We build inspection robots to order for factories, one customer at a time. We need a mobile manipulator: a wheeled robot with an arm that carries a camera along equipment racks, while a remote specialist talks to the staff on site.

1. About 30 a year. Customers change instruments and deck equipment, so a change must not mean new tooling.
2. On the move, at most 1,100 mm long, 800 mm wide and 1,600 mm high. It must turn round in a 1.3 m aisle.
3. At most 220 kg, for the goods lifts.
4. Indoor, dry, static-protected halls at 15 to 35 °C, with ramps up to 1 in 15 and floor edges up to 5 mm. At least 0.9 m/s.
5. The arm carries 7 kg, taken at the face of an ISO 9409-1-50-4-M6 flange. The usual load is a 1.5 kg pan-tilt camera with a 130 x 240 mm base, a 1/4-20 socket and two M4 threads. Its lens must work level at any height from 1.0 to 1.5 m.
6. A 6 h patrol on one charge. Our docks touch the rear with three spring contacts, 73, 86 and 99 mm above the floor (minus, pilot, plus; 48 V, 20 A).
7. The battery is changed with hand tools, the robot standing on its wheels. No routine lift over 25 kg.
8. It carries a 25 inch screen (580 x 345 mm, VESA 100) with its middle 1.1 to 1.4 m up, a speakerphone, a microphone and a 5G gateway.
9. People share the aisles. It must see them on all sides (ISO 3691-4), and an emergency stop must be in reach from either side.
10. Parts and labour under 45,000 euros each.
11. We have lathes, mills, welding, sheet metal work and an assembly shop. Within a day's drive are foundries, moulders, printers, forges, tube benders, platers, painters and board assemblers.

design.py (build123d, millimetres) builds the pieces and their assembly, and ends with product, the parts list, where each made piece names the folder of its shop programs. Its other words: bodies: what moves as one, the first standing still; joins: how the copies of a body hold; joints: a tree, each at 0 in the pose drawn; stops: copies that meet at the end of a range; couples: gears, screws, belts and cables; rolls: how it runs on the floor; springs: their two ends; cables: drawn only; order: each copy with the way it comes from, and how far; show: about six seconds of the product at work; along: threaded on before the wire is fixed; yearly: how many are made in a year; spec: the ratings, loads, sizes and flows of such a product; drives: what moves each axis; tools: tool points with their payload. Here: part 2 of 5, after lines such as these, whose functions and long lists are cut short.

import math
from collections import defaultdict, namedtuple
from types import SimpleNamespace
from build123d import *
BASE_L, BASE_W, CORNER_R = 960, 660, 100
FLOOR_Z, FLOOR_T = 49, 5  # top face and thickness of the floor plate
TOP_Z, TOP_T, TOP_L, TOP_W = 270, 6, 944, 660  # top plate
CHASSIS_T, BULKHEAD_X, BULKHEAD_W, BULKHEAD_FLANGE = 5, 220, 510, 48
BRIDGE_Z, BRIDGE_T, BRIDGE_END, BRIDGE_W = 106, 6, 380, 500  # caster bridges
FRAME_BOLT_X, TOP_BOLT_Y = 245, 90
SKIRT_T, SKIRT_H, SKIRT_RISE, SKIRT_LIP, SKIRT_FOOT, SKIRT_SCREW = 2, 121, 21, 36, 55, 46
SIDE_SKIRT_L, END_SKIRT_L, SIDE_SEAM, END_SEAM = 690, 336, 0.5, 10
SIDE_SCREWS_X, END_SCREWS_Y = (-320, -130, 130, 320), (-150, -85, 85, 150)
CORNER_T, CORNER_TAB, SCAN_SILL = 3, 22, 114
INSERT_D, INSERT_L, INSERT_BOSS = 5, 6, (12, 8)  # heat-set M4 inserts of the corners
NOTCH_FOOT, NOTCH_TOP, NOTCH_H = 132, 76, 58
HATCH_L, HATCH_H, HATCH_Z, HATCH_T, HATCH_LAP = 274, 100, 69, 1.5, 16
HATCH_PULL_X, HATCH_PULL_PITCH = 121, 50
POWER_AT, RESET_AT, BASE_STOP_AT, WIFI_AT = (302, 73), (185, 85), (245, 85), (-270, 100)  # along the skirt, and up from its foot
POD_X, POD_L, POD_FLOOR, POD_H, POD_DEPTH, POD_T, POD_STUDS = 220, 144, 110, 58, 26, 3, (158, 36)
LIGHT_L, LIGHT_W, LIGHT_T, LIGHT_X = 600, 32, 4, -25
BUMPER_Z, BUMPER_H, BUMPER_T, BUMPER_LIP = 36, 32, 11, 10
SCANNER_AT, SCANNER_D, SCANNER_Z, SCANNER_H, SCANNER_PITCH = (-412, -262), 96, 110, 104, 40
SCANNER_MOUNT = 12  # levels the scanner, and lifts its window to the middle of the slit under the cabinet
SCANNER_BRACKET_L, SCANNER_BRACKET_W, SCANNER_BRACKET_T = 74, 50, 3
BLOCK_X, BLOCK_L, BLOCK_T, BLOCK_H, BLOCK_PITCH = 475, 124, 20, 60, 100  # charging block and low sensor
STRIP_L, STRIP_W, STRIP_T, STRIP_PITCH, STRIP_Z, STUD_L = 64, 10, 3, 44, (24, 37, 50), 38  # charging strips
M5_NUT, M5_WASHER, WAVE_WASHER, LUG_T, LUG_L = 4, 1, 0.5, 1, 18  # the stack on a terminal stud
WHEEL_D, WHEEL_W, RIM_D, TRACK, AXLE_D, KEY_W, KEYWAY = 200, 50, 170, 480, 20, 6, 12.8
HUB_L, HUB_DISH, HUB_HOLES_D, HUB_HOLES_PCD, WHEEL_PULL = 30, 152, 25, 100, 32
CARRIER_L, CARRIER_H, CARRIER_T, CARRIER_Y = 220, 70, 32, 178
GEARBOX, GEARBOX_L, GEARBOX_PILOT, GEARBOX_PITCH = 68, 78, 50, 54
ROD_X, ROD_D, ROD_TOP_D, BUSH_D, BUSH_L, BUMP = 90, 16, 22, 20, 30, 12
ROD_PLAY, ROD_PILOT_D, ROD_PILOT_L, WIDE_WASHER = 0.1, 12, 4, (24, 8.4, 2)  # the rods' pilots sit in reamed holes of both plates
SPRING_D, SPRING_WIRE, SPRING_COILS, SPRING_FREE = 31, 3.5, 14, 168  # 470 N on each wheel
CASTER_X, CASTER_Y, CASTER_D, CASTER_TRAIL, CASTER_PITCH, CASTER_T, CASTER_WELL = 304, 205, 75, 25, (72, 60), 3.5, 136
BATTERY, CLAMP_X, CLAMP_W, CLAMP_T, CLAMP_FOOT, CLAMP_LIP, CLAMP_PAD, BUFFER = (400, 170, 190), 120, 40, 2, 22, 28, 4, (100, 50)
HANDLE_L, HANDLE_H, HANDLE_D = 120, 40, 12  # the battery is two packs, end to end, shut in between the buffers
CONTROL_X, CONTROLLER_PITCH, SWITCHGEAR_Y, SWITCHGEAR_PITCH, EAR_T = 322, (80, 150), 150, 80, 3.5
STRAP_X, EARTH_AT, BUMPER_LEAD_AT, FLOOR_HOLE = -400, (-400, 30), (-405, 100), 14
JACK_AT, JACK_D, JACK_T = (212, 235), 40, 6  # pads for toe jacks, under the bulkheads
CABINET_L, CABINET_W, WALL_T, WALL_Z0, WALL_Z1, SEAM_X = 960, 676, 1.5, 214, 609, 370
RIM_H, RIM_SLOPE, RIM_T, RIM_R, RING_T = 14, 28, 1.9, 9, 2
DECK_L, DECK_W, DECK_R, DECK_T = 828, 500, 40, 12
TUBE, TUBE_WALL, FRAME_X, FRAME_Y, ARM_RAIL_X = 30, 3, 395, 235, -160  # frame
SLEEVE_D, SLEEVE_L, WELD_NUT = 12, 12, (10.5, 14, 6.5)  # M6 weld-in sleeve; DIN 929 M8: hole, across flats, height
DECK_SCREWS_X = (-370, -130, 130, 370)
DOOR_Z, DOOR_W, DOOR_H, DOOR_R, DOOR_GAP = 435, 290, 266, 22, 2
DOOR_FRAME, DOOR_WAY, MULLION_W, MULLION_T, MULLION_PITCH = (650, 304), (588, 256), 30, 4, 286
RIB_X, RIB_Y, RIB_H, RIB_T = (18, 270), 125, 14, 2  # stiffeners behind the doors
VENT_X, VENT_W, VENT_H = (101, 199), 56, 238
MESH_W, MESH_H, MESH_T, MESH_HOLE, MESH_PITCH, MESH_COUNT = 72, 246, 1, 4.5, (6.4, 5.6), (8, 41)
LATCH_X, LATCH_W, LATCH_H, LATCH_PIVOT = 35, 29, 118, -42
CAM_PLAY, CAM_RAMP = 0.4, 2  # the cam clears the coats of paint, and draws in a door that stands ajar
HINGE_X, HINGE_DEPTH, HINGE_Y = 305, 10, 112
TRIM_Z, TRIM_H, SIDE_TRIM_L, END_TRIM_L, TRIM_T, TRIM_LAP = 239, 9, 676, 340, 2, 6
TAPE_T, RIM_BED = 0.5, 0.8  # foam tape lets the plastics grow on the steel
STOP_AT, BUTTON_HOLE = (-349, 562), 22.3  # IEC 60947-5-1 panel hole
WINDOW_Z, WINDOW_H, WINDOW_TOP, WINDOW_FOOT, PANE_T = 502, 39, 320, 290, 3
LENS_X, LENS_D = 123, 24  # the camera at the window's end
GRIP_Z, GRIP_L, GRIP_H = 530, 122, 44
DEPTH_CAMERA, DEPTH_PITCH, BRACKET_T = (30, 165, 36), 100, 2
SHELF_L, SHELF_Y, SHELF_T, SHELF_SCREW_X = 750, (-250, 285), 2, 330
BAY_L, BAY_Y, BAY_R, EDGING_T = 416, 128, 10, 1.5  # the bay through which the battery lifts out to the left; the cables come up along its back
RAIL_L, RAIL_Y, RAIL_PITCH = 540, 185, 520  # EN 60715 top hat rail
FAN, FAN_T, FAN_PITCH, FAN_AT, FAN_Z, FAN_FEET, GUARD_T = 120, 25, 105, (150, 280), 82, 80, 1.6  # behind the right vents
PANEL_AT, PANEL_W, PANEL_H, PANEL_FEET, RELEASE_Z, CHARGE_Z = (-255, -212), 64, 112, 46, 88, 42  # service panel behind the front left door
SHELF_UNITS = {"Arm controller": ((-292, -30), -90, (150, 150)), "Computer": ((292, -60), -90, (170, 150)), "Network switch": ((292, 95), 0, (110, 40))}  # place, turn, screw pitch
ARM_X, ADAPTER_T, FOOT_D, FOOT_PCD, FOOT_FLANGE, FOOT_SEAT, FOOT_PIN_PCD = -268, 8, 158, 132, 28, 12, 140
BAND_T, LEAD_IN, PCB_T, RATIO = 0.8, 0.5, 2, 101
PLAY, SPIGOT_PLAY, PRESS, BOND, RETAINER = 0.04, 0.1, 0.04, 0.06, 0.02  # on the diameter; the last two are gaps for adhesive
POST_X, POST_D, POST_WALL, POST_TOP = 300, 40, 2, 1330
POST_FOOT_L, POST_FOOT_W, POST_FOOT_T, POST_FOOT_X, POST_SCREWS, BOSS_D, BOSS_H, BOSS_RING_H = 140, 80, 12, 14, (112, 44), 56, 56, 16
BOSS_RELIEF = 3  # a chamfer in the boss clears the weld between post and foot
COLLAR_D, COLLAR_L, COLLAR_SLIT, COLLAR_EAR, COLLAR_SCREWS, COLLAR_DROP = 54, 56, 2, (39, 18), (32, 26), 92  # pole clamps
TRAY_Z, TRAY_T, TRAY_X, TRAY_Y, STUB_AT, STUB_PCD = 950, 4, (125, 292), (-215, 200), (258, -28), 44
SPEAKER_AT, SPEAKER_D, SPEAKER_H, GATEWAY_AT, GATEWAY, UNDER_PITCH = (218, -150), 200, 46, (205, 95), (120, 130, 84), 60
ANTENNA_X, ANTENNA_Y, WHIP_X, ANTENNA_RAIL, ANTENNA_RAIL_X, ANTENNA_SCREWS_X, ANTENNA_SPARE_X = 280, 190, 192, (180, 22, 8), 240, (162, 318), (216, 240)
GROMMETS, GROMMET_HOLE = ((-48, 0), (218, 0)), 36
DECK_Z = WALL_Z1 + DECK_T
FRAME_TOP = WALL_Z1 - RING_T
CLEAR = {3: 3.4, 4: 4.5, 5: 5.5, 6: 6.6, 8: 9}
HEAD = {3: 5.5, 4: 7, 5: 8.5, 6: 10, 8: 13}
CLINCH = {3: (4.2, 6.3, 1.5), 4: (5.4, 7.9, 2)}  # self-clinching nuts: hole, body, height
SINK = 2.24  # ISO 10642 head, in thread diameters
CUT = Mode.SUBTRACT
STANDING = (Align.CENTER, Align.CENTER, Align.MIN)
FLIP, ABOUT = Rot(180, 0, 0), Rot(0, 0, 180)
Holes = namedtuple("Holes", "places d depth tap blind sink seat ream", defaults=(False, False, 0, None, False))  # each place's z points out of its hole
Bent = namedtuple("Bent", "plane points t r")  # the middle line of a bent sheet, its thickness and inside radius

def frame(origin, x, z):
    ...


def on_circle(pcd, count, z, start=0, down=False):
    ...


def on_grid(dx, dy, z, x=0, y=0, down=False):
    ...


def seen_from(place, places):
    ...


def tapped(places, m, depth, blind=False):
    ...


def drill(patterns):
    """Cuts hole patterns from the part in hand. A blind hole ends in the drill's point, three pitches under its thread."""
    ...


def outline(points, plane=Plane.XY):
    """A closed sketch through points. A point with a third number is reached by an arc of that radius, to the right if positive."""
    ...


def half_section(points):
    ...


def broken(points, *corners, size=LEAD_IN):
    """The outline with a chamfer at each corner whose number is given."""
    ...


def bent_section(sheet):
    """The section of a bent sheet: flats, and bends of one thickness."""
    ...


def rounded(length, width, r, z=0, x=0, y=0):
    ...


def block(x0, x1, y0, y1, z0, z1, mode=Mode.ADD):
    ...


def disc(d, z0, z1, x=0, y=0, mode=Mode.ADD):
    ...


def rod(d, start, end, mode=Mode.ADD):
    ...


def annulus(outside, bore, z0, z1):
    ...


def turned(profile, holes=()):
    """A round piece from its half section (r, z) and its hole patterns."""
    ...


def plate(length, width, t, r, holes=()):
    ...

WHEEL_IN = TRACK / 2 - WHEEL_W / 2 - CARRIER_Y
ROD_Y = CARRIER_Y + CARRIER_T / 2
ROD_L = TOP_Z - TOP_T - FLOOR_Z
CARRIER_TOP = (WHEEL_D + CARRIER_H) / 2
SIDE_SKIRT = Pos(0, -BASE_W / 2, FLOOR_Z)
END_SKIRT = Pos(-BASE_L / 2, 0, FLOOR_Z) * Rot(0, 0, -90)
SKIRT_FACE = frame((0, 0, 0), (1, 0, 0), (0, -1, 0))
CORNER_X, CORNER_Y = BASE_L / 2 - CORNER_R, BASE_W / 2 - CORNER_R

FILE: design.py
CORNER_SIDE, CORNER_END = CORNER_X - SIDE_SKIRT_L / 2 - SIDE_SEAM, CORNER_Y - END_SKIRT_L / 2 - END_SEAM
CORNER_SCREWS = [(CORNER_SIDE - CORNER_TAB / 2, SKIRT_SCREW - CORNER_R), (SKIRT_SCREW - CORNER_R, CORNER_END - CORNER_TAB / 2)]
SCANNER = Pos(*SCANNER_AT, SCANNER_Z) * Rot(0, 0, -45)
CLAMP_SCREW_Y, CLAMP_H = BATTERY[1] / 2 + CLAMP_FOOT - 8, BATTERY[2] + 0.8 * CLAMP_PAD
PACK_L = BATTERY[0] / 2
PACK_X = (BATTERY[0] - PACK_L) / 2
POLES = [(45 - PACK_L / 2, y, BATTERY[2] + 10) for y in (50, -50)]  # plus, minus
BATTERY_PORTS = [(PACK_L / 2 - 45, y, BATTERY[2] + 6) for y in (-50, 50)]  # the switch input and the CAN socket of its BMS
BUFFER_T = BULKHEAD_X - CHASSIS_T - BATTERY[0] / 2
BULKHEAD = Bent(Plane.XZ, [(-CHASSIS_T / 2, 0), (-CHASSIS_T / 2, ROD_L - CHASSIS_T / 2), (BULKHEAD_FLANGE, ROD_L - CHASSIS_T / 2)], CHASSIS_T, CHASSIS_T)
BRIDGE = Bent(Plane.XZ, [(BULKHEAD_X - CASTER_X, -BRIDGE_T / 2), (BRIDGE_END - CASTER_X - BRIDGE_T / 2, -BRIDGE_T / 2), (BRIDGE_END - CASTER_X - BRIDGE_T / 2, FLOOR_Z - BRIDGE_Z)], BRIDGE_T, BRIDGE_T)
SCANNER_BRACKET = Bent(Plane.XZ, [(x * (SCANNER_BRACKET_L - SCANNER_BRACKET_T) / 2, z) for x, z in
                                  ((-1, FLOOR_Z - SCANNER_Z), (-1, -SCANNER_BRACKET_T / 2), (1, -SCANNER_BRACKET_T / 2), (1, FLOOR_Z - SCANNER_Z))], SCANNER_BRACKET_T, SCANNER_BRACKET_T)
CLAMP = Bent(Plane.YZ, [(-CLAMP_FOOT, CLAMP_T / 2), (-CLAMP_T / 2, CLAMP_T / 2), (-CLAMP_T / 2, CLAMP_H + CLAMP_T / 2), (CLAMP_LIP, CLAMP_H + CLAMP_T / 2)], CLAMP_T, CLAMP_T)
SKIRT = Bent(Plane.YZ, [(SKIRT_FOOT, SKIRT_T / 2), (SKIRT_T / 2, SKIRT_T / 2), (SKIRT_T / 2, SKIRT_H), (SKIRT_LIP, SKIRT_H + SKIRT_RISE)], SKIRT_T, SKIRT_T)
SLOPE = math.degrees(math.atan2(SKIRT_RISE, SKIRT_LIP - SKIRT_T / 2))
LIGHT_SEAT = Pos(LIGHT_X, SKIRT_T / 2, SKIRT_H) * Rot(SLOPE, 0, 0) * Pos(0, LIGHT_W / 2 + 5, SKIRT_T / 2)
LIGHT_LEAD = Pos(30 - LIGHT_L / 2, 0)


def both_ways(places):
    """The places, and the same turned half round the vehicle."""
    return [*places, *seen_from(ABOUT, places)]


def skirt_screws(along, z):
    return [Pos(u, SKIRT_SCREW, z) for u in along]


def rod_seats(t):
    return [Holes(on_grid(2 * ROD_X, 2 * ROD_Y, 0), ROD_PILOT_D, t, ream=True)]


def floor_holes():
    """In the plate's own place, with its top at z = 0."""
    down = Pos(0, 0, -FLOOR_Z)
    skirts = seen_from(down * SIDE_SKIRT, skirt_screws(SIDE_SCREWS_X, 0)) + seen_from(down * END_SKIRT, skirt_screws(END_SCREWS_Y, 0))
    corners = [Pos(s * (x - CORNER_X), y - CORNER_Y) for x, y in CORNER_SCREWS for s in (1, -1)]
    return [Holes(both_ways(skirts + corners), CLEAR[4], FLOOR_T), tapped([*on_grid(2 * CLAMP_X, 2 * CLAMP_SCREW_Y, 0), Pos(STRAP_X, 0)], 5, FLOOR_T), *rod_seats(FLOOR_T)]


def make_floor_plate():
    with BuildPart() as floor:
        with BuildSketch():
            RectangleRounded(BASE_L, BASE_W, CORNER_R)
            with GridLocations(0, TRACK + WHEEL_PULL, 1, 2):
                RectangleRounded(WHEEL_D + 10, WHEEL_W + 12 + WHEEL_PULL, 8, mode=CUT)  # a wheel slides off its shaft and drops out
            with GridLocations(2 * CASTER_X, 2 * CASTER_Y, 2, 2):
                Circle(CASTER_WELL / 2, mode=CUT)
            with GridLocations(2 * BLOCK_X - BLOCK_T, BLOCK_PITCH, 2, 2):
                Circle(CLEAR[5] / 2, mode=CUT)
            with Locations(*both_ways(seen_from(Pos(0, 0, -SCANNER_Z) * SCANNER, on_grid(SCANNER_PITCH, 0, 0)))):
                Circle(FLOOR_HOLE / 2, mode=CUT)  # the key reaches the scanners' screws through these
            with Locations(*both_ways([Pos(*BUMPER_LEAD_AT)])):
                Circle(FLOOR_HOLE / 2, mode=CUT)
            with GridLocations(BATTERY[0] / 2 - 10, 0, 2, 1):
                RectangleRounded(BATTERY[0] / 2 - 50, BATTERY[1] - 50, 15, mode=CUT)
        extrude(amount=-FLOOR_T)
        drill(floor_holes())
    return floor.part


def make_jack_pad():
    return turned([(0, 0), (JACK_D / 2, 0), (JACK_D / 2, JACK_T), (0, JACK_T)])


def bulkhead_nuts():
    return [Pos(FRAME_BOLT_X - BULKHEAD_X, y, ROD_L - CHASSIS_T) * FLIP for y in (-FRAME_Y, -TOP_BOLT_Y, TOP_BOLT_Y, FRAME_Y)]


def make_bulkhead():
    with BuildPart() as bulkhead:
        extrude(bent_section(BULKHEAD), BULKHEAD_W / 2, both=True)
        with BuildSketch(Plane.YZ):
            with Locations((0, 128)):
                with GridLocations(156, 0, 3, 1):
                    RectangleRounded(126, 104, 20)  # cable windows
        extrude(amount=2 * CHASSIS_T, both=True, mode=CUT)
        drill([Holes(bulkhead_nuts(), WELD_NUT[0], CHASSIS_T)])
    return bulkhead.part


def bridge_holes():
    casters = [p for y in (-CASTER_Y, CASTER_Y) for p in on_grid(*CASTER_PITCH, 0, 0, y)]
    switchgear = [p for y in (-SWITCHGEAR_Y, SWITCHGEAR_Y) for p in on_grid(0, SWITCHGEAR_PITCH, 0, 0, y)]
    return [tapped(casters, 6, BRIDGE_T), tapped(on_grid(*CONTROLLER_PITCH, 0, CONTROL_X - CASTER_X) + switchgear, 4, BRIDGE_T)]


def make_caster_bridge():
    with BuildPart() as bridge:
        extrude(bent_section(BRIDGE), BRIDGE_W / 2, both=True)
        drill(bridge_holes())
    return bridge.part


def make_scanner_bracket():
    with BuildPart() as bracket:
        extrude(bent_section(SCANNER_BRACKET), SCANNER_BRACKET_W / 2, both=True)
        drill([Holes(on_grid(SCANNER_PITCH, 0, 0), CLEAR[5], SCANNER_BRACKET_T)])
    return bracket.part


def make_top_plate():
    with BuildPart() as top:
        with BuildSketch():
            RectangleRounded(TOP_L, TOP_W, CORNER_R - 8)
            RectangleRounded(BATTERY[0] + 12, 2 * ROD_Y - 90, 30, mode=CUT)  # the battery lifts out through it
            with GridLocations(2 * CONTROL_X, 0, 2, 1):
                RectangleRounded(100, 2 * FRAME_Y - 90, 20, mode=CUT)
            with Locations(*on_grid(2 * FRAME_BOLT_X, 2 * FRAME_Y, 0), *on_grid(2 * FRAME_BOLT_X, 2 * TOP_BOLT_Y, 0)):
                Circle(CLEAR[8] / 2, mode=CUT)
        extrude(amount=-TOP_T)
        drill(rod_seats(TOP_T))
    return top.part


def make_battery_clamp():
    with BuildPart() as clamp:
        extrude(bent_section(CLAMP), CLAMP_W / 2, both=True)
        drill([Holes([Pos(0, BATTERY[1] / 2 - CLAMP_SCREW_Y, CLAMP_T)], CLEAR[5], CLAMP_T)])
    return clamp.part


def make_battery_pad():
    """Sticks under a clamp's lip, which squeezes it by a fifth."""
    with BuildPart() as pad:
        block(2 - CLAMP_W / 2, CLAMP_W / 2 - 2, 6, CLAMP_LIP - 2, CLAMP_H - CLAMP_PAD, CLAMP_H)
    return pad.part


def make_battery_buffer():
    """Sticks on a bulkhead, and takes the battery's weight when the robot brakes."""
    return plate(*BUFFER, BUFFER_T, 4)


def make_battery():
    with BuildPart() as battery:
        Box(PACK_L, *BATTERY[1:], align=STANDING)
        fillet(battery.edges().filter_by(Axis.X), 4)
        for x, y, z in POLES:
            disc(14, BATTERY[2], z, x, y)
        for x, y, z in BATTERY_PORTS:
            block(x - 8, x + 8, y - 6, y + 6, BATTERY[2], z)
        ends, top = (-HANDLE_L / 2, HANDLE_L / 2), BATTERY[2] + HANDLE_H
        with BuildLine() as bow:
            FilletPolyline((ends[0], 0, BATTERY[2]), (ends[0], 0, top), (ends[1], 0, top), (ends[1], 0, BATTERY[2]), radius=HANDLE_D)
        with BuildSketch(Plane.XY.offset(BATTERY[2])):
            with Locations((ends[0], 0)):
                Circle(HANDLE_D / 2)
        sweep(path=bow.line)
    return battery.part


def carrier_holes():
    guides = [frame((x, CARRIER_H / 2, CARRIER_T / 2), (1, 0, 0), (0, 1, 0)) for x in (-ROD_X, ROD_X)]
    return [Holes(on_grid(GEARBOX_PITCH, GEARBOX_PITCH, CARRIER_T), CLEAR[6], CARRIER_T, seat=(11, 7)), Holes(guides, BUSH_D, CARRIER_H, ream=True)]


def make_drive_carrier():
    with BuildPart() as carrier:
        Box(CARRIER_L, CARRIER_H, CARRIER_T, align=STANDING)
        drill([Holes([FLIP], GEARBOX_PILOT, CARRIER_T, sink=GEARBOX_PILOT + 2 * LEAD_IN), *carrier_holes()])
    return carrier.part


def make_guide_bush():
    return turned(broken(annulus(BUSH_D + PRESS, ROD_D, 0, BUSH_L), 1, 2))


def guide_rod_profile():
    r, pilot, stop, top = (ROD_D - ROD_PLAY) / 2, (ROD_PILOT_D - PLAY) / 2, CARRIER_TOP + BUMP - FLOOR_Z, ROD_L + ROD_PILOT_L
    return broken([(0, -ROD_PILOT_L), (pilot, -ROD_PILOT_L), (pilot, 0), (r, 0), (r, stop), (ROD_TOP_D / 2, stop), (ROD_TOP_D / 2, ROD_L), (pilot, ROD_L), (pilot, top), (0, top)], 1, 3, 6, 8, size=0.3)


def guide_rod_holes():
    return [tapped([Pos(0, 0, ROD_L + ROD_PILOT_L), Pos(0, 0, -ROD_PILOT_L) * FLIP], 8, 19, blind=True)]


def make_guide_rod():
    return turned(guide_rod_profile(), guide_rod_holes())


SPRING_L = TOP_Z - TOP_T - CARRIER_TOP


def make_drive_spring():
    return turned(annulus(SPRING_D, SPRING_D - 2 * SPRING_WIRE, 0, SPRING_L))


def gearbox_holes():
    return [tapped(on_grid(GEARBOX_PITCH, GEARBOX_PITCH, 0), 6, 14)]


def make_gear_motor():
    middle = -GEARBOX_L / 2
    with BuildPart() as motor:
        extrude(rounded(GEARBOX, GEARBOX, 4), -GEARBOX_L)
        disc(GEARBOX_PILOT - PLAY, 0, 4)
        with BuildSketch(Plane.YZ.offset(GEARBOX / 2)):
            with Locations((0, middle)):
                RectangleRounded(60, 60, 8)
        extrude(amount=130)
        rod(52, (GEARBOX / 2 + 130, 0, middle), (GEARBOX / 2 + 155, 0, middle))  # encoder
        block(GEARBOX / 2 + 95, GEARBOX / 2 + 125, 30, 42, middle - 16, middle + 16)  # keyed sockets
        disc(25.1, -50, 4, mode=CUT)
        drill(gearbox_holes())
    return motor.part


def make_gear_motor_shaft():
    end = WHEEL_IN + HUB_L - 1
    with BuildPart() as shaft:
        revolve(half_section([(0, -50), (12.5, -50), (12.5, WHEEL_IN), (AXLE_D / 2 - 0.015, WHEEL_IN), (AXLE_D / 2 - 0.015, end), (0, end)]), Axis.Z)
        block(AXLE_D / 2 - 3.5, AXLE_D / 2 + 2.5, 0.02 - KEY_W / 2, KEY_W / 2 - 0.02, WHEEL_IN + 2, end - 2)  # DIN 6885 key
        disc(8, end - 20, end, mode=CUT)
    return shaft.part


def hub_profile():
    r = RIM_D / 2
    return broken([(AXLE_D / 2, 0), (r, 0), (r, WHEEL_W), (HUB_DISH / 2, WHEEL_W), (HUB_DISH / 2, HUB_L), (AXLE_D / 2, HUB_L)], 0, 1, 2)


def hub_holes():
    return [Holes(on_circle(HUB_HOLES_PCD, 6, HUB_L), HUB_HOLES_D, HUB_L)]


def make_wheel_hub():
    with BuildPart() as hub:
        revolve(half_section(hub_profile()), Axis.Z)
        block(0, KEYWAY, -KEY_W / 2, KEY_W / 2, 0, HUB_L, CUT)  # DIN 6885 keyway
        drill(hub_holes())
    return hub.part


def make_tyre():
    return turned(broken(annulus(WHEEL_D, RIM_D + BOND, 0, WHEEL_W), 1, 2, size=4))


CASTER_H = BRIDGE_Z - BRIDGE_T
CASTER_AXLE = (CASTER_TRAIL, 0, CASTER_D / 2 - CASTER_H)


def make_caster_plate():
    with BuildPart() as caster:
        extrude(rounded(CASTER_PITCH[0] + 22, CASTER_PITCH[1] + 20, 8), -CASTER_T)
        disc(64, -9.4, -CASTER_T)
        disc(14, -16, -9.4)
        disc(24, -19, -16)
        drill([Holes(on_grid(*CASTER_PITCH, 0), CLEAR[6], CASTER_T)])
    return caster.part


def make_caster_fork():
    x, _, z = CASTER_AXLE
    with BuildPart() as fork:
        disc(64, -15.9, -9.4)
        for y in (-16, 19):
            extrude(outline([(-24, -15), (24, -15), (x + 12, z), (x - 12, z, 12)], Plane.XZ.offset(-y)), 3, dir=(0, -1, 0))
        rod(10, (x, -21, z), (x, 21, z))
        disc(14.1, -16, -9, mode=CUT)
    return fork.part


def make_caster_wheel():
    return turned(broken(annulus(CASTER_D, 10.1, -15.8, 15.8), 1, 2, size=4))


def boxed_unit(length, width, height, pitch, fins=0):
    """A bought electrical unit: a case on a foot plate with screw holes, and a row of keyed sockets on top."""
    with BuildPart() as unit:
        extrude(rounded(max(length, pitch[0] + 14), max(width, pitch[1] + 14), 4), EAR_T)
        extrude(rounded(length, width, 3), height - 8)
        block(6 - length / 2, 20 - length / 2, 6 - width / 2, width / 2 - 6, height - 8, height)
        for k in range(fins):
            block(26 - length / 2, length / 2 - 4, (k - fins / 2 + 0.4) * (width - 8) / fins, (k - fins / 2 + 0.6) * (width - 8) / fins, height - 8, height)
        drill([Holes(on_grid(*pitch, EAR_T), CLEAR[4], EAR_T)])
    return unit.part


UNIT_SIZE = {"Vehicle controller": (100, 132, 50), "Wheel drive": (100, 132, 46), "Contactor": (56, 62, 70), "Fuse holder": (40, 62, 40), "Horn": (60, 62, 55),
             "Arm controller": (180, 128, 55), "Computer": (200, 128, 72), "Network switch": (92, 62, 36)}


def make_vehicle_controller():
    return boxed_unit(*UNIT_SIZE["Vehicle controller"], CONTROLLER_PITCH)


def make_wheel_drive():
    return boxed_unit(*UNIT_SIZE["Wheel drive"], CONTROLLER_PITCH, fins=10)


def make_switchgear(name):
    return boxed_unit(*UNIT_SIZE[name], (0, SWITCHGEAR_PITCH))


def make_shelf_unit(name, fins=0):
    return boxed_unit(*UNIT_SIZE[name], SHELF_UNITS[name][2], fins)


def scanner_holes():
    return [tapped(on_grid(SCANNER_PITCH, 0, 0, down=True), 5, 12)]


def make_scanner_mount():
    """A ball seat in two halves, which the scanner's screws lock once its plane is level."""
    r, half = SCANNER_BRACKET_W / 2 + 2, SCANNER_MOUNT / 2
    return turned([(0, 0), (r, 0), (r, half - 0.5), (r - 2, half), (r, half + 0.5), (r, SCANNER_MOUNT), (0, SCANNER_MOUNT)], [Holes(on_grid(SCANNER_PITCH, 0, SCANNER_MOUNT), CLEAR[6], SCANNER_MOUNT)])


def make_scanner():
    r = SCANNER_D / 2
    return turned([(0, 0), (r, 0), (r, 62), (r - 4, 64), (r - 1, SCANNER_H - 5), (r - 1, SCANNER_H), (0, SCANNER_H)], scanner_holes())


def block_holes():
    return [tapped(on_grid(0, BLOCK_PITCH, 0, down=True), 5, 14, blind=True)]


def strip_seats(x):
    return [frame((x, 0, z), (0, 1, 0), (1, 0, 0)) for z in STRIP_Z]


def charging_block_holes():
    return [*block_holes(), Holes([seat * p for seat in strip_seats(BLOCK_T / 2) for p in on_grid(STRIP_PITCH, 0, 0)], CLEAR[5], BLOCK_T)]


def make_charging_block():
    with BuildPart() as insulator:
        Box(BLOCK_T, BLOCK_L, BLOCK_H, align=STANDING)
        drill(charging_block_holes())
    return insulator.part


def charging_strip_holes():
    return [Holes(on_grid(STRIP_PITCH, 0, STRIP_T), 5.1, STRIP_T)]


def make_charging_strip():
    return plate(STRIP_L, STRIP_W, STRIP_T, 2, charging_strip_holes())


def make_terminal_stud(length):
    return turned(broken([(0, 0), (2.5, 0), (2.5, length), (0, length)], 2))


def make_ring_lug():
    """Its barrel points along x."""
    with BuildPart() as lug:
        disc(10, 0, LUG_T)
        block(0, LUG_L - 9, -3, 3, 0, LUG_T)
        rod(6, (LUG_L - 10, 0, 3), (LUG_L, 0, 3))
        block(LUG_L - 10, LUG_L - 8, -2, 2, 0, 2)
        disc(5.3, 0, LUG_T, mode=CUT)
    return lug.part


def make_obstacle_sensor():
    with BuildPart() as sensor:
        Box(BLOCK_T, BLOCK_L, BLOCK_H, align=STANDING)
        for y in (-20, 20):
            rod(18, (BLOCK_T / 2 - 2, y, 36), (BLOCK_T / 2, y, 36), CUT)
        drill([tapped(on_grid(0, BLOCK_PITCH, 0, down=True), 5, 14)])
    return sensor.part


def make_antistatic_strap():
    """Its tail trails on the floor; a metal eyelet takes the screw."""
    tail = 1 + FLOOR_T - FLOOR_Z
    with BuildPart() as strap:
        extrude(bent_section(Bent(Plane.XZ, [(-10, -1), (14, -1), (40, tail), (70, tail)], 2, 6)), 10, both=True)
        disc(CLEAR[5], -2, 0, mode=CUT)
    return strap.part


# ---------------------------------------------------------------- pieces: skirts
def hatch_screws(z):
    """Seen from outside, about the middle of the hatch."""
    return on_grid(HATCH_L - HATCH_LAP, HATCH_H - HATCH_LAP, z)


def hatch_nuts():
    return seen_from(SKIRT_FACE * Pos(0, HATCH_Z), [p * FLIP for p in hatch_screws(-SKIRT_T)])


def side_skirt(openings):
    with BuildPart() as skirt:
        extrude(bent_section(SKIRT), SIDE_SKIRT_L / 2, both=True)
        with BuildSketch(Plane.XZ):
            add(openings)
            with Locations((0, HATCH_Z)):
                RectangleRounded(HATCH_L - 2 * HATCH_LAP, HATCH_H - HATCH_LAP - 4, 6)
        extrude(amount=-SKIRT_T, mode=CUT)
        drill([Holes(hatch_nuts(), CLINCH[3][0], SKIRT_T), Holes(skirt_screws(SIDE_SCREWS_X, SKIRT_T), CLINCH[4][0], SKIRT_T), Holes([LIGHT_SEAT * LIGHT_LEAD], 8, SKIRT_T)])
    return skirt.part


def make_left_skirt():
    with BuildSketch() as openings:
        with Locations((-225, 63)):
            with GridLocations(42, 13, 2, 5):
                SlotOverall(34, 5)
        with Locations(POWER_AT):
            Circle(BUTTON_HOLE / 2)
    return side_skirt(openings.sketch)


def make_right_skirt():
    with BuildSketch() as openings:
        with Locations((POD_X, 35)):
            with GridLocations(72, 7, 2, 5):
                SlotOverall(60, 3.5)
        with Locations((POD_X, RESET_AT[1])):
            RectangleRounded(POD_L, POD_H - 4, 8)
            with GridLocations(*POD_STUDS, 2, 2):
                Circle(1.5)
        with Locations(WIFI_AT):
            Circle(CLEAR[6] / 2)
    return side_skirt(openings.sketch)


def make_end_skirt():
    with BuildPart() as skirt:
        extrude(bent_section(SKIRT), END_SKIRT_L / 2, both=True)
        half = [(NOTCH_FOOT / 2, -1), (NOTCH_FOOT / 2, 10), (NOTCH_TOP / 2, NOTCH_H)]
        extrude(outline([*half, *((-x, z) for x, z in half[::-1])], Plane.XZ), SKIRT_FOOT + 1, both=True, mode=CUT)
        drill([Holes(skirt_screws(END_SCREWS_Y, SKIRT_T), CLINCH[4][0], SKIRT_T)])
    return skirt.part


def skirt_corner(scanner):
    """About the centre of the front left corner."""
    rise = SKIRT_RISE / (SKIRT_LIP - SKIRT_T / 2)
    wall = [(CORNER_R, 0), (CORNER_R, SKIRT_H + 0.6), (CORNER_R - SKIRT_LIP, SKIRT_H + 0.6 + SKIRT_LIP * rise),
            (CORNER_R - SKIRT_LIP, SKIRT_H - 3 + SKIRT_LIP * rise), (CORNER_R - CORNER_T, SKIRT_H - 3 + CORNER_T * rise), (CORNER_R - CORNER_T, 0)]
    end, side = outline([(-r, z) for r, z in wall], Plane.XZ), outline([(-r, z) for r, z in wall], Plane.YZ)
    with BuildPart() as corner:
        revolve(end, Axis.Z, 90)
        extrude(end, CORNER_END, dir=(0, 1, 0))
        extrude(side, CORNER_SIDE, dir=(1, 0, 0))
        block(CORNER_SIDE - CORNER_TAB, CORNER_SIDE, -CORNER_R, SKIRT_FOOT - CORNER_R, 0, CORNER_T)
        block(-CORNER_R, SKIRT_FOOT - CORNER_R, CORNER_END - CORNER_TAB, CORNER_END, 0, CORNER_T)
        for x, y in CORNER_SCREWS:
            disc(INSERT_BOSS[0], 0, INSERT_BOSS[1], x, y)
            disc(INSERT_D, 0, INSERT_BOSS[1], x, y, CUT)
        if scanner:
            block(-CORNER_R - 1, 10, -CORNER_R - 1, 10, SCAN_SILL, 2 * SKIRT_H, CUT)
            with Locations(Rot(0, 0, 232) * Pos(CORNER_R, 0, SCAN_SILL - 20)):
                Box(16, 24, 11, mode=CUT)  # shows the scanner's display
        else:
            mirror(about=Plane.YZ, mode=Mode.REPLACE)
    return corner.part


def make_scanner_corner():
    return skirt_corner(True)


def make_plain_corner():
    return skirt_corner(False)


def hatch_holes():
    return [Holes(hatch_screws(HATCH_T), CLEAR[3], HATCH_T), Holes(on_grid(0, HATCH_PULL_PITCH, HATCH_T, HATCH_PULL_X - 10), CLEAR[3], HATCH_T)]


def make_hatch():
    return plate(HATCH_L, HATCH_H, HATCH_T, 2, hatch_holes())


def make_name_hatch():
    return plate(HATCH_L, HATCH_H, HATCH_T, 2, hatch_holes()[:1])


def make_hatch_pull():
    with BuildPart() as pull:
        extrude(rounded(7, HATCH_PULL_PITCH + 16, 3, 6), 4)
        for y in (-HATCH_PULL_PITCH / 2, HATCH_PULL_PITCH / 2):
            disc(7, 0, 6, 0, y)
            disc(3, 0, 6, 0, y, CUT)
    return pull.part


def make_control_pod():
    """A recess with sloping ends for two buttons; z = 0 is the back of the skirt."""
    with BuildPart() as pod:
        extrude(rounded(POD_STUDS[0] + 12, POD_H + 4, 8), -POD_T)
        loft([rounded(POD_L + 2 * POD_T, POD_H + 2, 10), rounded(POD_FLOOR + 2 * POD_T, POD_H + 2, 10, -POD_DEPTH - POD_T)])
        loft([rounded(POD_L, POD_H - 4, 8), rounded(POD_FLOOR, POD_H - 4, 8, -POD_DEPTH)], mode=CUT)
        drill([Holes([Pos(x - POD_X, 0, -POD_DEPTH) for x, _ in (RESET_AT, BASE_STOP_AT)], BUTTON_HOLE, POD_T), Holes(on_grid(*POD_STUDS, 0), CLEAR[3] + 0.2, POD_T)])
    return pod.part


def make_button_body(bezel, height):
    """A 22 mm button's bezel or legend disc, its threaded barrel and its contacts."""
    return turned(broken([(0, -42), (9, -42), (9, -16), (11, -16), (11, 0), (bezel / 2, 0), (bezel / 2, height), (0, height)], 6, size=height / 3))


def make_button_nut():
    with BuildPart() as nut:
        with BuildSketch():
            RegularPolygon(14, 8, major_radius=False)
            Circle(11, mode=CUT)
        extrude(amount=-5)
    return nut.part


def make_mushroom():
    return turned([(0, 0), (14, 0), (14, 5), (20, 6), (20, 12), (0, 16, -52)])


def make_button_cap(d):
    return turned([(0, 0), (d / 2, 0), (d / 2, 2), (0, 4, -(d * d / 16 + 1))])


def make_wifi_antenna():
    with BuildPart() as antenna:
        disc(6, -8, 0)
        disc(12, 0, 13)
        rod(10, (0, 0, 7), (30, 0, 7))
        rod(7, (30, 0, 7), (125, 0, 7))
    return antenna.part


def make_light_bar():
    return plate(LIGHT_L, LIGHT_W, LIGHT_T, 10)


def make_bumper():
    """Half of the safety edge, with a lip under the floor plate."""
    with BuildPart() as bumper:
        extrude(rounded(BASE_L + 2 * BUMPER_T, BASE_W + 2 * BUMPER_T, CORNER_R + BUMPER_T), BUMPER_H)
        fillet(bumper.edges().filter_by(Plane.XY), 7)
        extrude(rounded(BASE_L, BASE_W, CORNER_R, FLOOR_Z - FLOOR_T - BUMPER_Z), BUMPER_H, mode=CUT)
        extrude(rounded(BASE_L - 2 * BUMPER_LIP, BASE_W - 2 * BUMPER_LIP, CORNER_R - BUMPER_LIP), BUMPER_H, mode=CUT)
        block(-0.5, BASE_L, -BASE_W, BASE_W, 0, BUMPER_H, CUT)
    return bumper.part


def make_bumper_splice():
    return plate(62, 17, 1, 1)


# ---------------------------------------------------------------- pieces: cabinet
SIDE = frame((0, -CABINET_W / 2, 0), (1, 0, 0), (0, -1, 0))  # the left wall's outer face: x along it, y up, z outward
END = frame((-CABINET_L / 2, 0, 0), (0, -1, 0), (-1, 0, 0))  # the front wall's
END_WALL = Bent(Plane.XY, [(x, y * (CABINET_W - WALL_T) / 2) for x, y in ((CABINET_L / 2 - SEAM_X, -1), (WALL_T / 2, -1), (WALL_T / 2, 1), (CABINET_L / 2 - SEAM_X, 1))], WALL_T, CORNER_R - WALL_T)
SENSOR_BRACKET = Bent(Plane.XZ, [(BRACKET_T / 2, -36), (BRACKET_T / 2, -BRACKET_T / 2), (DEPTH_CAMERA[0] + 12, -BRACKET_T / 2)], BRACKET_T, BRACKET_T)
FAN_BRACKET = Bent(Plane.YZ, [(-30, BRACKET_T / 2), (-BRACKET_T / 2, BRACKET_T / 2), (-BRACKET_T / 2, FAN_Z + FAN / 2 + 4)], BRACKET_T, BRACKET_T)

SERVICE_PANEL = Bent(Plane.YZ, [(30, BRACKET_T / 2), (BRACKET_T / 2, BRACKET_T / 2), (BRACKET_T / 2, PANEL_H)], BRACKET_T, BRACKET_T)
FAN_FACE = frame((0, 0, FAN_Z), (-1, 0, 0), (0, 1, 0))
RAIL_LENGTH, CROSS_LENGTH, POST_LENGTH = 2 * FRAME_X + TUBE, 2 * FRAME_Y - TUBE, FRAME_TOP - TOP_Z - 2 * TUBE
DECK_SCREWS = [(x, y) for x in DECK_SCREWS_X for y in (-FRAME_Y, FRAME_Y)] + [(x, 0) for x in (-FRAME_X, ARM_RAIL_X, FRAME_X)]
DEPTH_X, DEPTH_DROP = PANE_T + 2 + DEPTH_CAMERA[0] / 2, 28


def frame_tube(length, holes=()):
    with BuildPart() as tube:
        with BuildSketch(Plane.YZ):
            RectangleRounded(TUBE, TUBE, TUBE_WALL + 1)
            RectangleRounded(TUBE - 2 * TUBE_WALL, TUBE - 2 * TUBE_WALL, 1, mode=CUT)
        extrude(amount=length / 2, both=True)
        drill(holes)
    return tube.part


def sleeve_holes(places):
    return Holes(places, SLEEVE_D + 0.2, TUBE_WALL)


def top_rail_holes():
    return [sleeve_holes([Pos(x, 0, TUBE / 2) for x in DECK_SCREWS_X])]


def bottom_rail_holes():
    """The frame's screws pass the upper wall, and clamp the lower one."""
    return [Holes(on_grid(2 * FRAME_BOLT_X, 0, TUBE / 2), HEAD[8] + 1, TUBE_WALL), Holes(on_grid(2 * FRAME_BOLT_X, 0, -TUBE / 2, down=True), CLEAR[8], TUBE_WALL),
            sleeve_holes(on_grid(2 * SHELF_SCREW_X, 0, TUBE / 2))]


def cross_rail_holes():
    return [sleeve_holes([Pos(0, 0, TUBE / 2)])]  # in the two lower rails it stays open, and vents them


def frame_post_holes():
    return [Holes([Pos(0, 0, TUBE / 2)], 5, TUBE_WALL)]  # vents the welded tube


def make_top_rail():
    return frame_tube(RAIL_LENGTH, top_rail_holes())


def make_bottom_rail():
    return frame_tube(RAIL_LENGTH, bottom_rail_holes())


def make_cross_rail():
    return frame_tube(CROSS_LENGTH, cross_rail_holes())


def make_frame_post():
    return frame_tube(POST_LENGTH, frame_post_holes())


def make_side_wall():
    with BuildPart() as wall:
        with BuildSketch():
            with Locations((0, WALL_Z0)):
                Rectangle(2 * SEAM_X, WALL_Z1 - WALL_Z0, align=(Align.CENTER, Align.MIN))
            with Locations((0, DOOR_Z)):
                RectangleRounded(2 * DOOR_W + 3 * DOOR_GAP, DOOR_H + 2 * DOOR_GAP, DOOR_R + DOOR_GAP, mode=CUT)
            with Locations((0, TRIM_Z)):
                Rectangle(SIDE_TRIM_L, TRIM_H, mode=CUT)
            with Locations(STOP_AT):
                Circle(BUTTON_HOLE / 2, mode=CUT)
        extrude(amount=-WALL_T)
    return wall.part


def window_outline(lap=0):
    return [(s * (w / 2 + lap), WINDOW_Z + u * (WINDOW_H / 2 + lap)) for s, w, u in ((-1, WINDOW_FOOT, -1), (1, WINDOW_FOOT, -1), (1, WINDOW_TOP, 1), (-1, WINDOW_TOP, 1))]


def end_wall(opening):
    with BuildPart() as wall:
        extrude(bent_section(END_WALL._replace(plane=Plane.XY.offset(WALL_Z0))), WALL_Z1 - WALL_Z0, dir=(0, 0, 1))
        extrude(outline(opening, Plane.YZ), 2 * WALL_T, both=True, mode=CUT)
        block(-1, 2 * WALL_T, -END_TRIM_L / 2, END_TRIM_L / 2, TRIM_Z - TRIM_H / 2, TRIM_Z + TRIM_H / 2, CUT)
    return wall.part


def make_front_wall():
    return end_wall(window_outline())


def make_rear_wall():
    return end_wall([(s * (GRIP_L / 2 - 5), GRIP_Z + u * (GRIP_H / 2 - 5)) for s, u in ((-1, -1), (1, -1), (1, 1), (-1, 1))])


def make_top_ring():
    with BuildPart() as ring:
        with BuildSketch():
            RectangleRounded(CABINET_L - 2 * WALL_T, CABINET_W - 2 * WALL_T, CORNER_R - WALL_T)
            for a, b in ((-FRAME_X, ARM_RAIL_X), (ARM_RAIL_X, FRAME_X)):
                with Locations(((a + b) / 2, 0)):
                    RectangleRounded(b - a - TUBE, 2 * FRAME_Y - TUBE, 10, mode=CUT)
            with Locations(*DECK_SCREWS):
                Circle(4, mode=CUT)
        extrude(amount=RING_T)
    return ring.part


def rim_ridge(inset=0, under=0):
    """The ridge round the deck. With inset, what lies that far under its skin; under carries it on below its foot."""
    slope, draft = RIM_SLOPE / RIM_H, 0.2
    with BuildPart() as ridge:
        levels = (-under, RIM_H - inset)
        steps = [z * slope + inset * math.hypot(1, slope) for z in levels]
        loft([rounded(CABINET_L - 2 * s, CABINET_W - 2 * s, CORNER_R - s, z) for s, z in zip(steps, levels)])
        steps = [0.5 + z * draft + inset * math.hypot(1, draft) for z in levels]
        loft([rounded(DECK_L + 2 * s, DECK_W + 2 * s, DECK_R + s, z) for s, z in zip(steps, levels)], mode=CUT)
        fillet(ridge.edges().group_by(Axis.Z)[-1], RIM_R - inset)
    return ridge.part


def make_rim():
    outside, inside = rim_ridge(), rim_ridge(RIM_T, 1)
    with BuildPart() as rim:
        add(outside)
        add(inside, mode=CUT)
    return rim.part


def make_rim_tape():
    with BuildPart() as tape:
        with BuildSketch():
            RectangleRounded(CABINET_L - 2, CABINET_W - 2, CORNER_R - 1)
            RectangleRounded(DECK_L + 1, DECK_W + 1, DECK_R + 0.5, mode=CUT)
        extrude(amount=RIM_BED)
    return tape.part


def antenna_screws(z):
    return [Pos(x, y, z) for x in ANTENNA_SCREWS_X for y in (-ANTENNA_Y, ANTENNA_Y)]


def deck_holes():
    return [Holes([Pos(x, y, DECK_T) for x, y in DECK_SCREWS], CLEAR[6], DECK_T, sink=SINK * 6),
            tapped(seen_from(Pos(ARM_X, 0), on_circle(FOOT_PCD, 4, DECK_T, 45)), 8, DECK_T),
            Holes(seen_from(Pos(ARM_X, 0), on_circle(FOOT_PIN_PCD, 2, DECK_T, 90)), 6, DECK_T, ream=True),
            tapped(on_grid(*POST_SCREWS, DECK_T, POST_X + POST_FOOT_X), 6, DECK_T), tapped(antenna_screws(DECK_T), 4, DECK_T)]


def make_deck():
    with BuildPart() as deck:
        with BuildSketch():
            RectangleRounded(DECK_L, DECK_W, DECK_R)
            with Locations(*GROMMETS):
                Circle(GROMMET_HOLE / 2, mode=CUT)
            with Locations(*[(x, y) for x in (ANTENNA_X, WHIP_X) for y in (-ANTENNA_Y, ANTENNA_Y)]):
                Circle(6, mode=CUT)  # antenna leads
        extrude(amount=DECK_T)
        drill(deck_holes())
    return deck.part


def make_door_frame():
    """Doubles the wall round the opening. The doors shut against its sills, and their hinges are welded to it."""
    with BuildPart() as sills:
        with BuildSketch():
            RectangleRounded(*DOOR_FRAME, 10)
            RectangleRounded(*DOOR_WAY, 10, mode=CUT)
        extrude(amount=-WALL_T)
        drill([Holes(on_grid(0, MULLION_PITCH, 0), 3, WALL_T)])
    return sills.part


def make_mullion():
    """The latches catch behind it. It comes off to let the battery out."""
    return plate(MULLION_W, DOOR_FRAME[1], MULLION_T, 3, [Holes(on_grid(0, MULLION_PITCH, MULLION_T), CLEAR[3] + 0.6, MULLION_T)])


def make_door_rib():
    with BuildPart() as rib:
        block(*RIB_X, -RIB_H, 0, -RIB_T / 2, RIB_T / 2)
    return rib.part


def latch_studs(z):
    return on_grid(0, LATCH_H - 38, z, LATCH_W / 2 + 8)


def make_door():
    with BuildPart() as door:
        with BuildSketch() as skin:
            with Locations((DOOR_GAP / 2, 0)):
                Rectangle(DOOR_W, DOOR_H, align=(Align.MIN, Align.CENTER))
            fillet(skin.vertices().group_by(Axis.X)[-1], DOOR_R)
            with Locations(*[(x, 0) for x in VENT_X]):
                SlotOverall(VENT_H, VENT_W, rotation=90, mode=CUT)
            with Locations((LATCH_X, 0)):
                Rectangle(LATCH_W + 0.6, LATCH_H + 0.6, mode=CUT)
        extrude(amount=-WALL_T)
        drill([Holes(seen_from(Pos(LATCH_X, 0), latch_studs(0)), 3, WALL_T)])
    return door.part


def mesh_origin():
    return -(MESH_COUNT[0] - 0.5) * MESH_PITCH[0] / 2, -(MESH_COUNT[1] - 1) * MESH_PITCH[1] / 2


def make_vent_mesh():
    x, y = mesh_origin()
    holes = [Wire.make_circle(MESH_HOLE / 2, Plane((x + (i + k % 2 / 2) * MESH_PITCH[0], y + k * MESH_PITCH[1], 0))) for i in range(MESH_COUNT[0]) for k in range(MESH_COUNT[1])]
    with BuildPart() as mesh:
        extrude(Face(Wire.make_rect(MESH_W, MESH_H), holes), MESH_T, dir=(0, 0, 1))
    return mesh.part


def make_latch():
    with BuildPart() as latch:
        extrude(rounded(LATCH_W, LATCH_H, 1, 2), -20)
        block(0, LATCH_W / 2 + 13, 12 - LATCH_H / 2, LATCH_H / 2 - 12, -WALL_T - 2, -WALL_T)
        drill([Holes(latch_studs(-WALL_T), CLEAR[3], 2)])
        with BuildSketch(Plane.XY.offset(2)):  # the gaps round lever and push button
            for y, length in ((-14, 76), (40, 24)):
                with Locations((0, y)):
                    Rectangle(LATCH_W - 10, length)
                    Rectangle(LATCH_W - 12, length - 2, mode=CUT)
        extrude(amount=-1.5, mode=CUT)
        disc(8.1, -18, -4, 0, LATCH_PIVOT, CUT)
        block(-9, -6, LATCH_PIVOT + 6, LATCH_PIVOT + 10, -21, -18)  # the cam's stops
        block(6, 10, LATCH_PIVOT - 13, LATCH_PIVOT - 10, -21, -18)
    return latch.part


def make_latch_cam():
    with BuildPart() as cam:
        disc(8, -18.1, -4)
        disc(12, -21, -18.1)
        block(-30, 0, -6, 6, -21, -18.1)
        back = -2 * WALL_T - MULLION_T - CAM_PLAY
        extrude(outline([(-6, -21), (6, -21), (6, back - CAM_RAMP), (1, back), (-1, back), (-6, back - CAM_RAMP)], Plane.YZ.offset(-30)), 5, dir=(1, 0, 0))
    return cam.part


def make_hinge_base():
    """A concealed weld-on hinge, about its pin; the door frame lies at +z and the door at -x."""
    wall = HINGE_DEPTH - 2 * WALL_T
    with BuildPart() as base:
        block(-10, 14, -16, 16, wall - 2.5, wall)
        block(-10, -6, -16, 16, 1.5, wall)  # the leaf stops here, open
        for y in (-16, 10.1):
            block(-5, 5, y, y + 5.9, -5, wall)
        rod(4, (0, -16, 0), (0, 16, 0))
    return base.part


def make_hinge_leaf():
    wall = HINGE_DEPTH - WALL_T
    with BuildPart() as leaf:
        with BuildSketch(Plane.XZ):
            Circle(22)
            Circle(19, mode=CUT)
            with Locations((1.5, wall)):
                Rectangle(30, 40, align=(Align.MAX, Align.MAX), mode=Mode.INTERSECT)
                with Locations((-20, 0)):
                    Rectangle(26, 2.5, align=(Align.MAX, Align.MAX))
            Rectangle(3, 21, align=(Align.CENTER, Align.MAX))
            Circle(4)
            Circle(2.05, mode=CUT)
        extrude(amount=10, both=True)
    return leaf.part


def make_trim_strip(length):
    return plate(length + 2 * TRIM_LAP, TRIM_H + 2 * TRIM_LAP, TRIM_T, 2)


def make_trim_tape(length):
    with BuildPart() as tape:
        with BuildSketch():
            RectangleRounded(length + 2 * TRIM_LAP, TRIM_H + 2 * TRIM_LAP, 2)
            Rectangle(length + 1, TRIM_H + 1, mode=CUT)
        extrude(amount=TAPE_T)
    return tape.part


def make_sensor_window():
    with BuildPart() as pane:
        extrude(outline(window_outline(6)), -PANE_T, dir=(0, 0, 1))
        disc(LENS_D + 0.4, -PANE_T, 0, LENS_X, WINDOW_Z, CUT)
    return pane.part


def make_front_camera():
    """Its lens looks through the pane; z = 0 is the pane's back."""
    r = LENS_D / 2
    return turned([(0, -18), (r + 4, -18), (r + 4, 0), (r, 0), (r, PANE_T + 1), (r - 3, PANE_T + 1), (r - 5, PANE_T - 1), (0, PANE_T, -25)])


def make_window_tape():
    with BuildPart() as tape:
        extrude(outline(window_outline(6)), TAPE_T, dir=(0, 0, 1))
        extrude(outline(window_outline(0.5)), TAPE_T, dir=(0, 0, 1), mode=CUT)
    return tape.part


def make_sensor_bracket():
    with BuildPart() as bracket:
        extrude(bent_section(SENSOR_BRACKET), DEPTH_PITCH / 2 + 20, both=True)
        drill([Holes(on_grid(0, DEPTH_PITCH, 0, DEPTH_X), CLEAR[4], BRACKET_T)])
    return bracket.part


def depth_camera_holes():
    return [tapped(on_grid(0, DEPTH_PITCH, 0, down=True), 4, 8)]


def make_depth_camera():
    depth, width, height = DEPTH_CAMERA
    with BuildPart() as camera:
        extrude(rounded(depth, width, 5), height + 8)
        for y in (-50, -10, 50):
            rod(14, (-depth / 2, y, DEPTH_DROP), (2 - depth / 2, y, DEPTH_DROP), CUT)
        drill(depth_camera_holes())
    return camera.part


def make_recessed_grip():
    with BuildPart() as grip:
        extrude(rounded(GRIP_L, GRIP_H, 3), 2)
        block(5.1 - GRIP_L / 2, GRIP_L / 2 - 5.1, 5.1 - GRIP_H / 2, GRIP_H / 2 - 5.1, -22, 0)
        extrude(rounded(GRIP_L - 16, GRIP_H - 16, 4, 2), -22, mode=CUT)
        block(7 - GRIP_L / 2, GRIP_L / 2 - 7, 2, GRIP_H / 2 - 7, -1, 1.5)  # the fingers go behind this lip
        for s in (-1, 1):  # the barbs behind the wall
            y = s * (GRIP_H / 2 - 5.1)
            extrude(outline([(y, -WALL_T), (y + s * 0.7, -WALL_T), (y, -WALL_T - 5)], Plane.YZ), 20, both=True)
    return grip.part


def fan_feet(z):
    return on_grid(FAN_FEET, 0, z, 0, -19)


def panel_feet(z):
    return on_grid(PANEL_FEET, 0, z, 0, 19)


def unit_place(name):
    at, turn, _ = SHELF_UNITS[name]
    return Pos(*at) * Rot(0, 0, turn)


def fan_places():
    return on_grid(2 * FAN_AT[0], 0, 0, 0, FAN_AT[1])


def shelf_nuts():
    units = [p for name, (_, _, pitch) in SHELF_UNITS.items() for p in seen_from(unit_place(name), on_grid(*pitch, 0))]
    brackets = [p for fan in fan_places() for p in seen_from(fan, fan_feet(0))] + seen_from(Pos(*PANEL_AT), panel_feet(0))
    return [p * Pos(0, 0, -SHELF_T) * FLIP for p in units + on_grid(RAIL_PITCH, 0, 0, 0, RAIL_Y) + brackets]


def make_shelf():
    with BuildPart() as shelf:
        with BuildSketch() as shape:
            with Locations((0, sum(SHELF_Y) / 2)):
                Rectangle(SHELF_L, SHELF_Y[1] - SHELF_Y[0])
            with Locations((0, BAY_Y)):
                Rectangle(BAY_L, CABINET_W, align=(Align.CENTER, Align.MAX), mode=CUT)
            fillet(shape.vertices(), BAY_R)
            with GridLocations(2 * SHELF_SCREW_X, 2 * FRAME_Y, 2, 2):
                Circle(CLEAR[6] / 2, mode=CUT)
        extrude(amount=-SHELF_T)
        drill([Holes(shelf_nuts(), CLINCH[4][0], SHELF_T)])
    return shelf.part


def make_edging():
    """A channel on the back edge of the bay, where the cables come up."""
    half = BAY_L / 2 - BAY_R
    with BuildPart() as edging:
        block(-half, half, -EDGING_T, 4 * EDGING_T, -SHELF_T - 1, 1)
        block(-half, half, 0, 4 * EDGING_T, -SHELF_T, 0, CUT)
    return edging.part


def panel_seats():
    return [Pos(0, 0, z) * SKIRT_FACE for z in (RELEASE_Z, CHARGE_Z)]


def make_service_panel():
    with BuildPart() as panel:
        extrude(bent_section(SERVICE_PANEL), PANEL_W / 2, both=True)
        drill([Holes(panel_seats(), BUTTON_HOLE, BRACKET_T), Holes(panel_feet(BRACKET_T), CLEAR[4], BRACKET_T)])
    return panel.part


def make_selector_knob():
    with BuildPart() as knob:
        disc(24, 0, 3)
        extrude(rounded(7, 24, 2), 14)
    return knob.part


def make_din_rail():
    with BuildPart() as rail:
        extrude(bent_section(Bent(Plane.YZ, [(-17.5, 7), (-13, 7), (-13, 0.5), (13, 0.5), (13, 7), (17.5, 7)], 1, 0.8)), RAIL_L / 2, both=True)
        drill([Holes(on_grid(RAIL_PITCH, 0, 1), CLEAR[4], 1)])
    return rail.part


RAIL_UNITS = {"Circuit breaker": (-222, 54, 72), "Charge relay": (-180, 22, 80), "Safety controller": (-109, 112, 110), "Converter 24 V": (-21, 55, 110), "Converter 12 V": (38, 55, 110),
              "Fuse block": (101, 62, 60), "I/O module": (161, 50, 70), "Terminal block": (218, 56, 55)}  # x, width, height


def make_rail_unit(name):
    _, width, height = RAIL_UNITS[name]
    with BuildPart() as unit:
        block(-width / 2, width / 2, -42, 42, 4, height - 20)
        block(-width / 2, width / 2, -24, 24, height - 20, height)
        block(-width / 2, width / 2, -17.5, 17.5, 4, 7.5, CUT)
    return unit.part


def make_fan_bracket():
    with BuildPart() as bracket:
        extrude(bent_section(FAN_BRACKET), FAN / 2 + 4, both=True)
        drill([Holes(seen_from(FAN_FACE, on_grid(FAN_PITCH, FAN_PITCH, 0)), CLEAR[4], BRACKET_T), Holes([FAN_FACE], FAN - 6, BRACKET_T), Holes(fan_feet(BRACKET_T), CLEAR[4], BRACKET_T)])
    return bracket.part


def make_fan():
    with BuildPart() as fan:
        with BuildSketch():
            RectangleRounded(FAN, FAN, 7)
            Circle(FAN / 2 - 3, mode=CUT)
            Circle(21)
        extrude(amount=FAN_T)
        with PolarLocations(FAN / 4 + 9, 7):
            with Locations(Pos(0, 0, FAN_T / 2) * Rot(40, 0, 0)):
                Box(FAN / 2 - 21, 26, 1.5)
        drill([Holes(on_grid(FAN_PITCH, FAN_PITCH, FAN_T), CLEAR[4], FAN_T)])
    return fan.part


def make_fan_guard():
    with BuildPart() as guard:
        with BuildSketch():
            for r in range(FAN // 2 - 3, 8, -8):
                Circle(r)
                Circle(r - GUARD_T, mode=CUT)
            for angle in (45, 135):
                Rectangle(FAN_PITCH * math.sqrt(2), 2 * GUARD_T, rotation=angle)
            with GridLocations(FAN_PITCH, FAN_PITCH, 2, 2):
                Circle(4.5)
                Circle(CLEAR[4] / 2, mode=CUT)
        extrude(amount=GUARD_T)
    return guard.part


# ---------------------------------------------------------------- pieces: deck equipment
def post_foot_holes():
    return [Holes(on_grid(*POST_SCREWS, POST_FOOT_T, POST_FOOT_X), CLEAR[6], POST_FOOT_T, sink=SINK * 6)]


def make_post_foot():
    x0, x1, half = POST_FOOT_X - POST_FOOT_L / 2, POST_FOOT_X + POST_FOOT_L / 2, POST_FOOT_W / 2
    with BuildPart() as foot:
        with BuildSketch() as shape:
            Polygon((x0, 4 - half), (0, -half), (x1, 4 - half), (x1, half - 4), (0, half), (x0, half - 4), align=None)
            fillet(shape.vertices(), 10)
            Circle(POST_D / 2 - 2 * POST_WALL - 4, mode=CUT)  # drains the post in the paint shop
        extrude(amount=POST_FOOT_T)
        drill(post_foot_holes())
    return foot.part


def post_boss_profile():
    return broken(broken(annulus(BOSS_D, POST_D + 0.3, 0, BOSS_H), 2, size=2), 0, size=BOSS_RELIEF)


def make_post_boss():
    return turned(post_boss_profile())


def make_post_ring():
    return turned(broken(annulus(BOSS_D - 4, POST_D - 1, 0, BOSS_RING_H), 2, size=2))


POST_L = POST_TOP - DECK_Z - POST_FOOT_T


def make_post():
    return turned(annulus(POST_D, POST_D - 2 * POST_WALL, 0, POST_L))


def make_post_plug():
    r = POST_D / 2
    return turned([(0, -12), (r - POST_WALL + 0.02, -12), (r - POST_WALL + 0.02, 0), (r, 0), (r, 2), (r - 2, 4), (0, 4)])


def stub_holes(z):
    return on_circle(STUB_PCD, 3, z, 90)


def collar_screws(place):
    x, pitch = COLLAR_SCREWS
    return [place * frame((x, -COLLAR_EAR[1] / 2, z), (1, 0, 0), (0, -1, 0)) for z in (-pitch / 2, pitch / 2)]


def collar_holes(place):
    ear = (COLLAR_EAR[1] - COLLAR_SLIT) / 2
    return [Holes(collar_screws(place), CLEAR[6], ear + 1), tapped([p * Pos(0, 0, -ear - COLLAR_SLIT) for p in collar_screws(place)], 6, ear)]


def slit_collar(place):
    """Adds a collar round the post to the part in hand, with two ears that screws draw together."""
    outward = (Align.MIN, Align.CENTER, Align.CENTER)
    with Locations(place):
        Cylinder(COLLAR_D / 2, COLLAR_L)
        Box(*COLLAR_EAR, COLLAR_L - 10, align=outward)
        Cylinder(POST_D / 2, 2 * COLLAR_L, mode=CUT)
        Box(COLLAR_D, COLLAR_SLIT, COLLAR_L, align=outward, mode=CUT)
    drill(collar_holes(place))


TRAY_COLLAR = Pos(0, 0, -COLLAR_DROP)


def tray_collar_holes():
    return [tapped(seen_from(Pos(STUB_AT[0] - POST_X, STUB_AT[1]), stub_holes(0)), 4, 8)]


def make_tray_collar():
    """A pole clamp with an upright stub, about the post; its flange lies at z = 0."""
    x, y = STUB_AT[0] - POST_X, STUB_AT[1]
    with BuildPart() as collar:
        disc(42, -110, -65, x, y)
        rod(34, (0, 0, -88), (x, y, -88))
        disc(30, -65, -8, x, y)
        disc(STUB_PCD + 12, -8, 0, x, y)
        disc(14, -126, -110, x, y)
        slit_collar(TRAY_COLLAR)
        drill(tray_collar_holes())
    return collar.part


def under_screws(z):
    return [p for at in (SPEAKER_AT, GATEWAY_AT) for p in on_grid(UNDER_PITCH, 0, z, *at, down=True)]


def tray_holes():
    return [Holes(seen_from(Pos(*STUB_AT), stub_holes(TRAY_T)), CLEAR[4], TRAY_T, sink=SINK * 4)]


def make_tray():
    with BuildPart() as tray:
        with BuildSketch():
            with Locations((sum(TRAY_X) / 2, sum(TRAY_Y) / 2)):
                RectangleRounded(TRAY_X[1] - TRAY_X[0], TRAY_Y[1] - TRAY_Y[0], 10)
            with Locations((POST_X, 0)):
                Circle(POST_D / 2 + 3, mode=CUT)
        extrude(amount=TRAY_T)
        drill([*tray_holes(), Holes(under_screws(0), CLEAR[4], TRAY_T)])
    return tray.part


def under_holes():
    return [tapped(on_grid(UNDER_PITCH, 0, 0, down=True), 4, 8)]


def make_speakerphone():
    r = SPEAKER_D / 2
    with BuildPart() as phone:
        revolve(half_section([(0, 0), (r - 6, 0), (r, 6, -6), (r, SPEAKER_H - 6), (r - 4, SPEAKER_H - 2, -4), (r - 10, SPEAKER_H - 2), (r - 12, SPEAKER_H - 5), (30, SPEAKER_H - 1), (29, SPEAKER_H - 3),
                              (27, SPEAKER_H), (0, SPEAKER_H)]), Axis.Z)
        with BuildSketch(Plane.XY.offset(SPEAKER_H)):
            for ring in range(SPEAKER_D // 2 - 16, 34, -6):
                Circle(ring)
                Circle(ring - 2, mode=CUT)
        extrude(amount=-6, mode=CUT)
        with BuildSketch(Plane.XY.offset(SPEAKER_H)):  # the gaps between the keys
            Circle(12)
            Circle(11, mode=CUT)
            with PolarLocations(20, 4, 45):
                Rectangle(17, 1)
        extrude(amount=-1, mode=CUT)
        drill(under_holes())
    return phone.part


def make_gateway():
    with BuildPart() as gateway:
        extrude(rounded(*GATEWAY[:2], 8), GATEWAY[2])
        chamfer(gateway.edges().group_by(Axis.Z)[-1], 2)
        for x in (-30, 0, 30):
            block(x - 8, x + 8, -GATEWAY[1] / 2, 6 - GATEWAY[1] / 2, 50, 64, CUT)
        drill(under_holes())
    return gateway.part
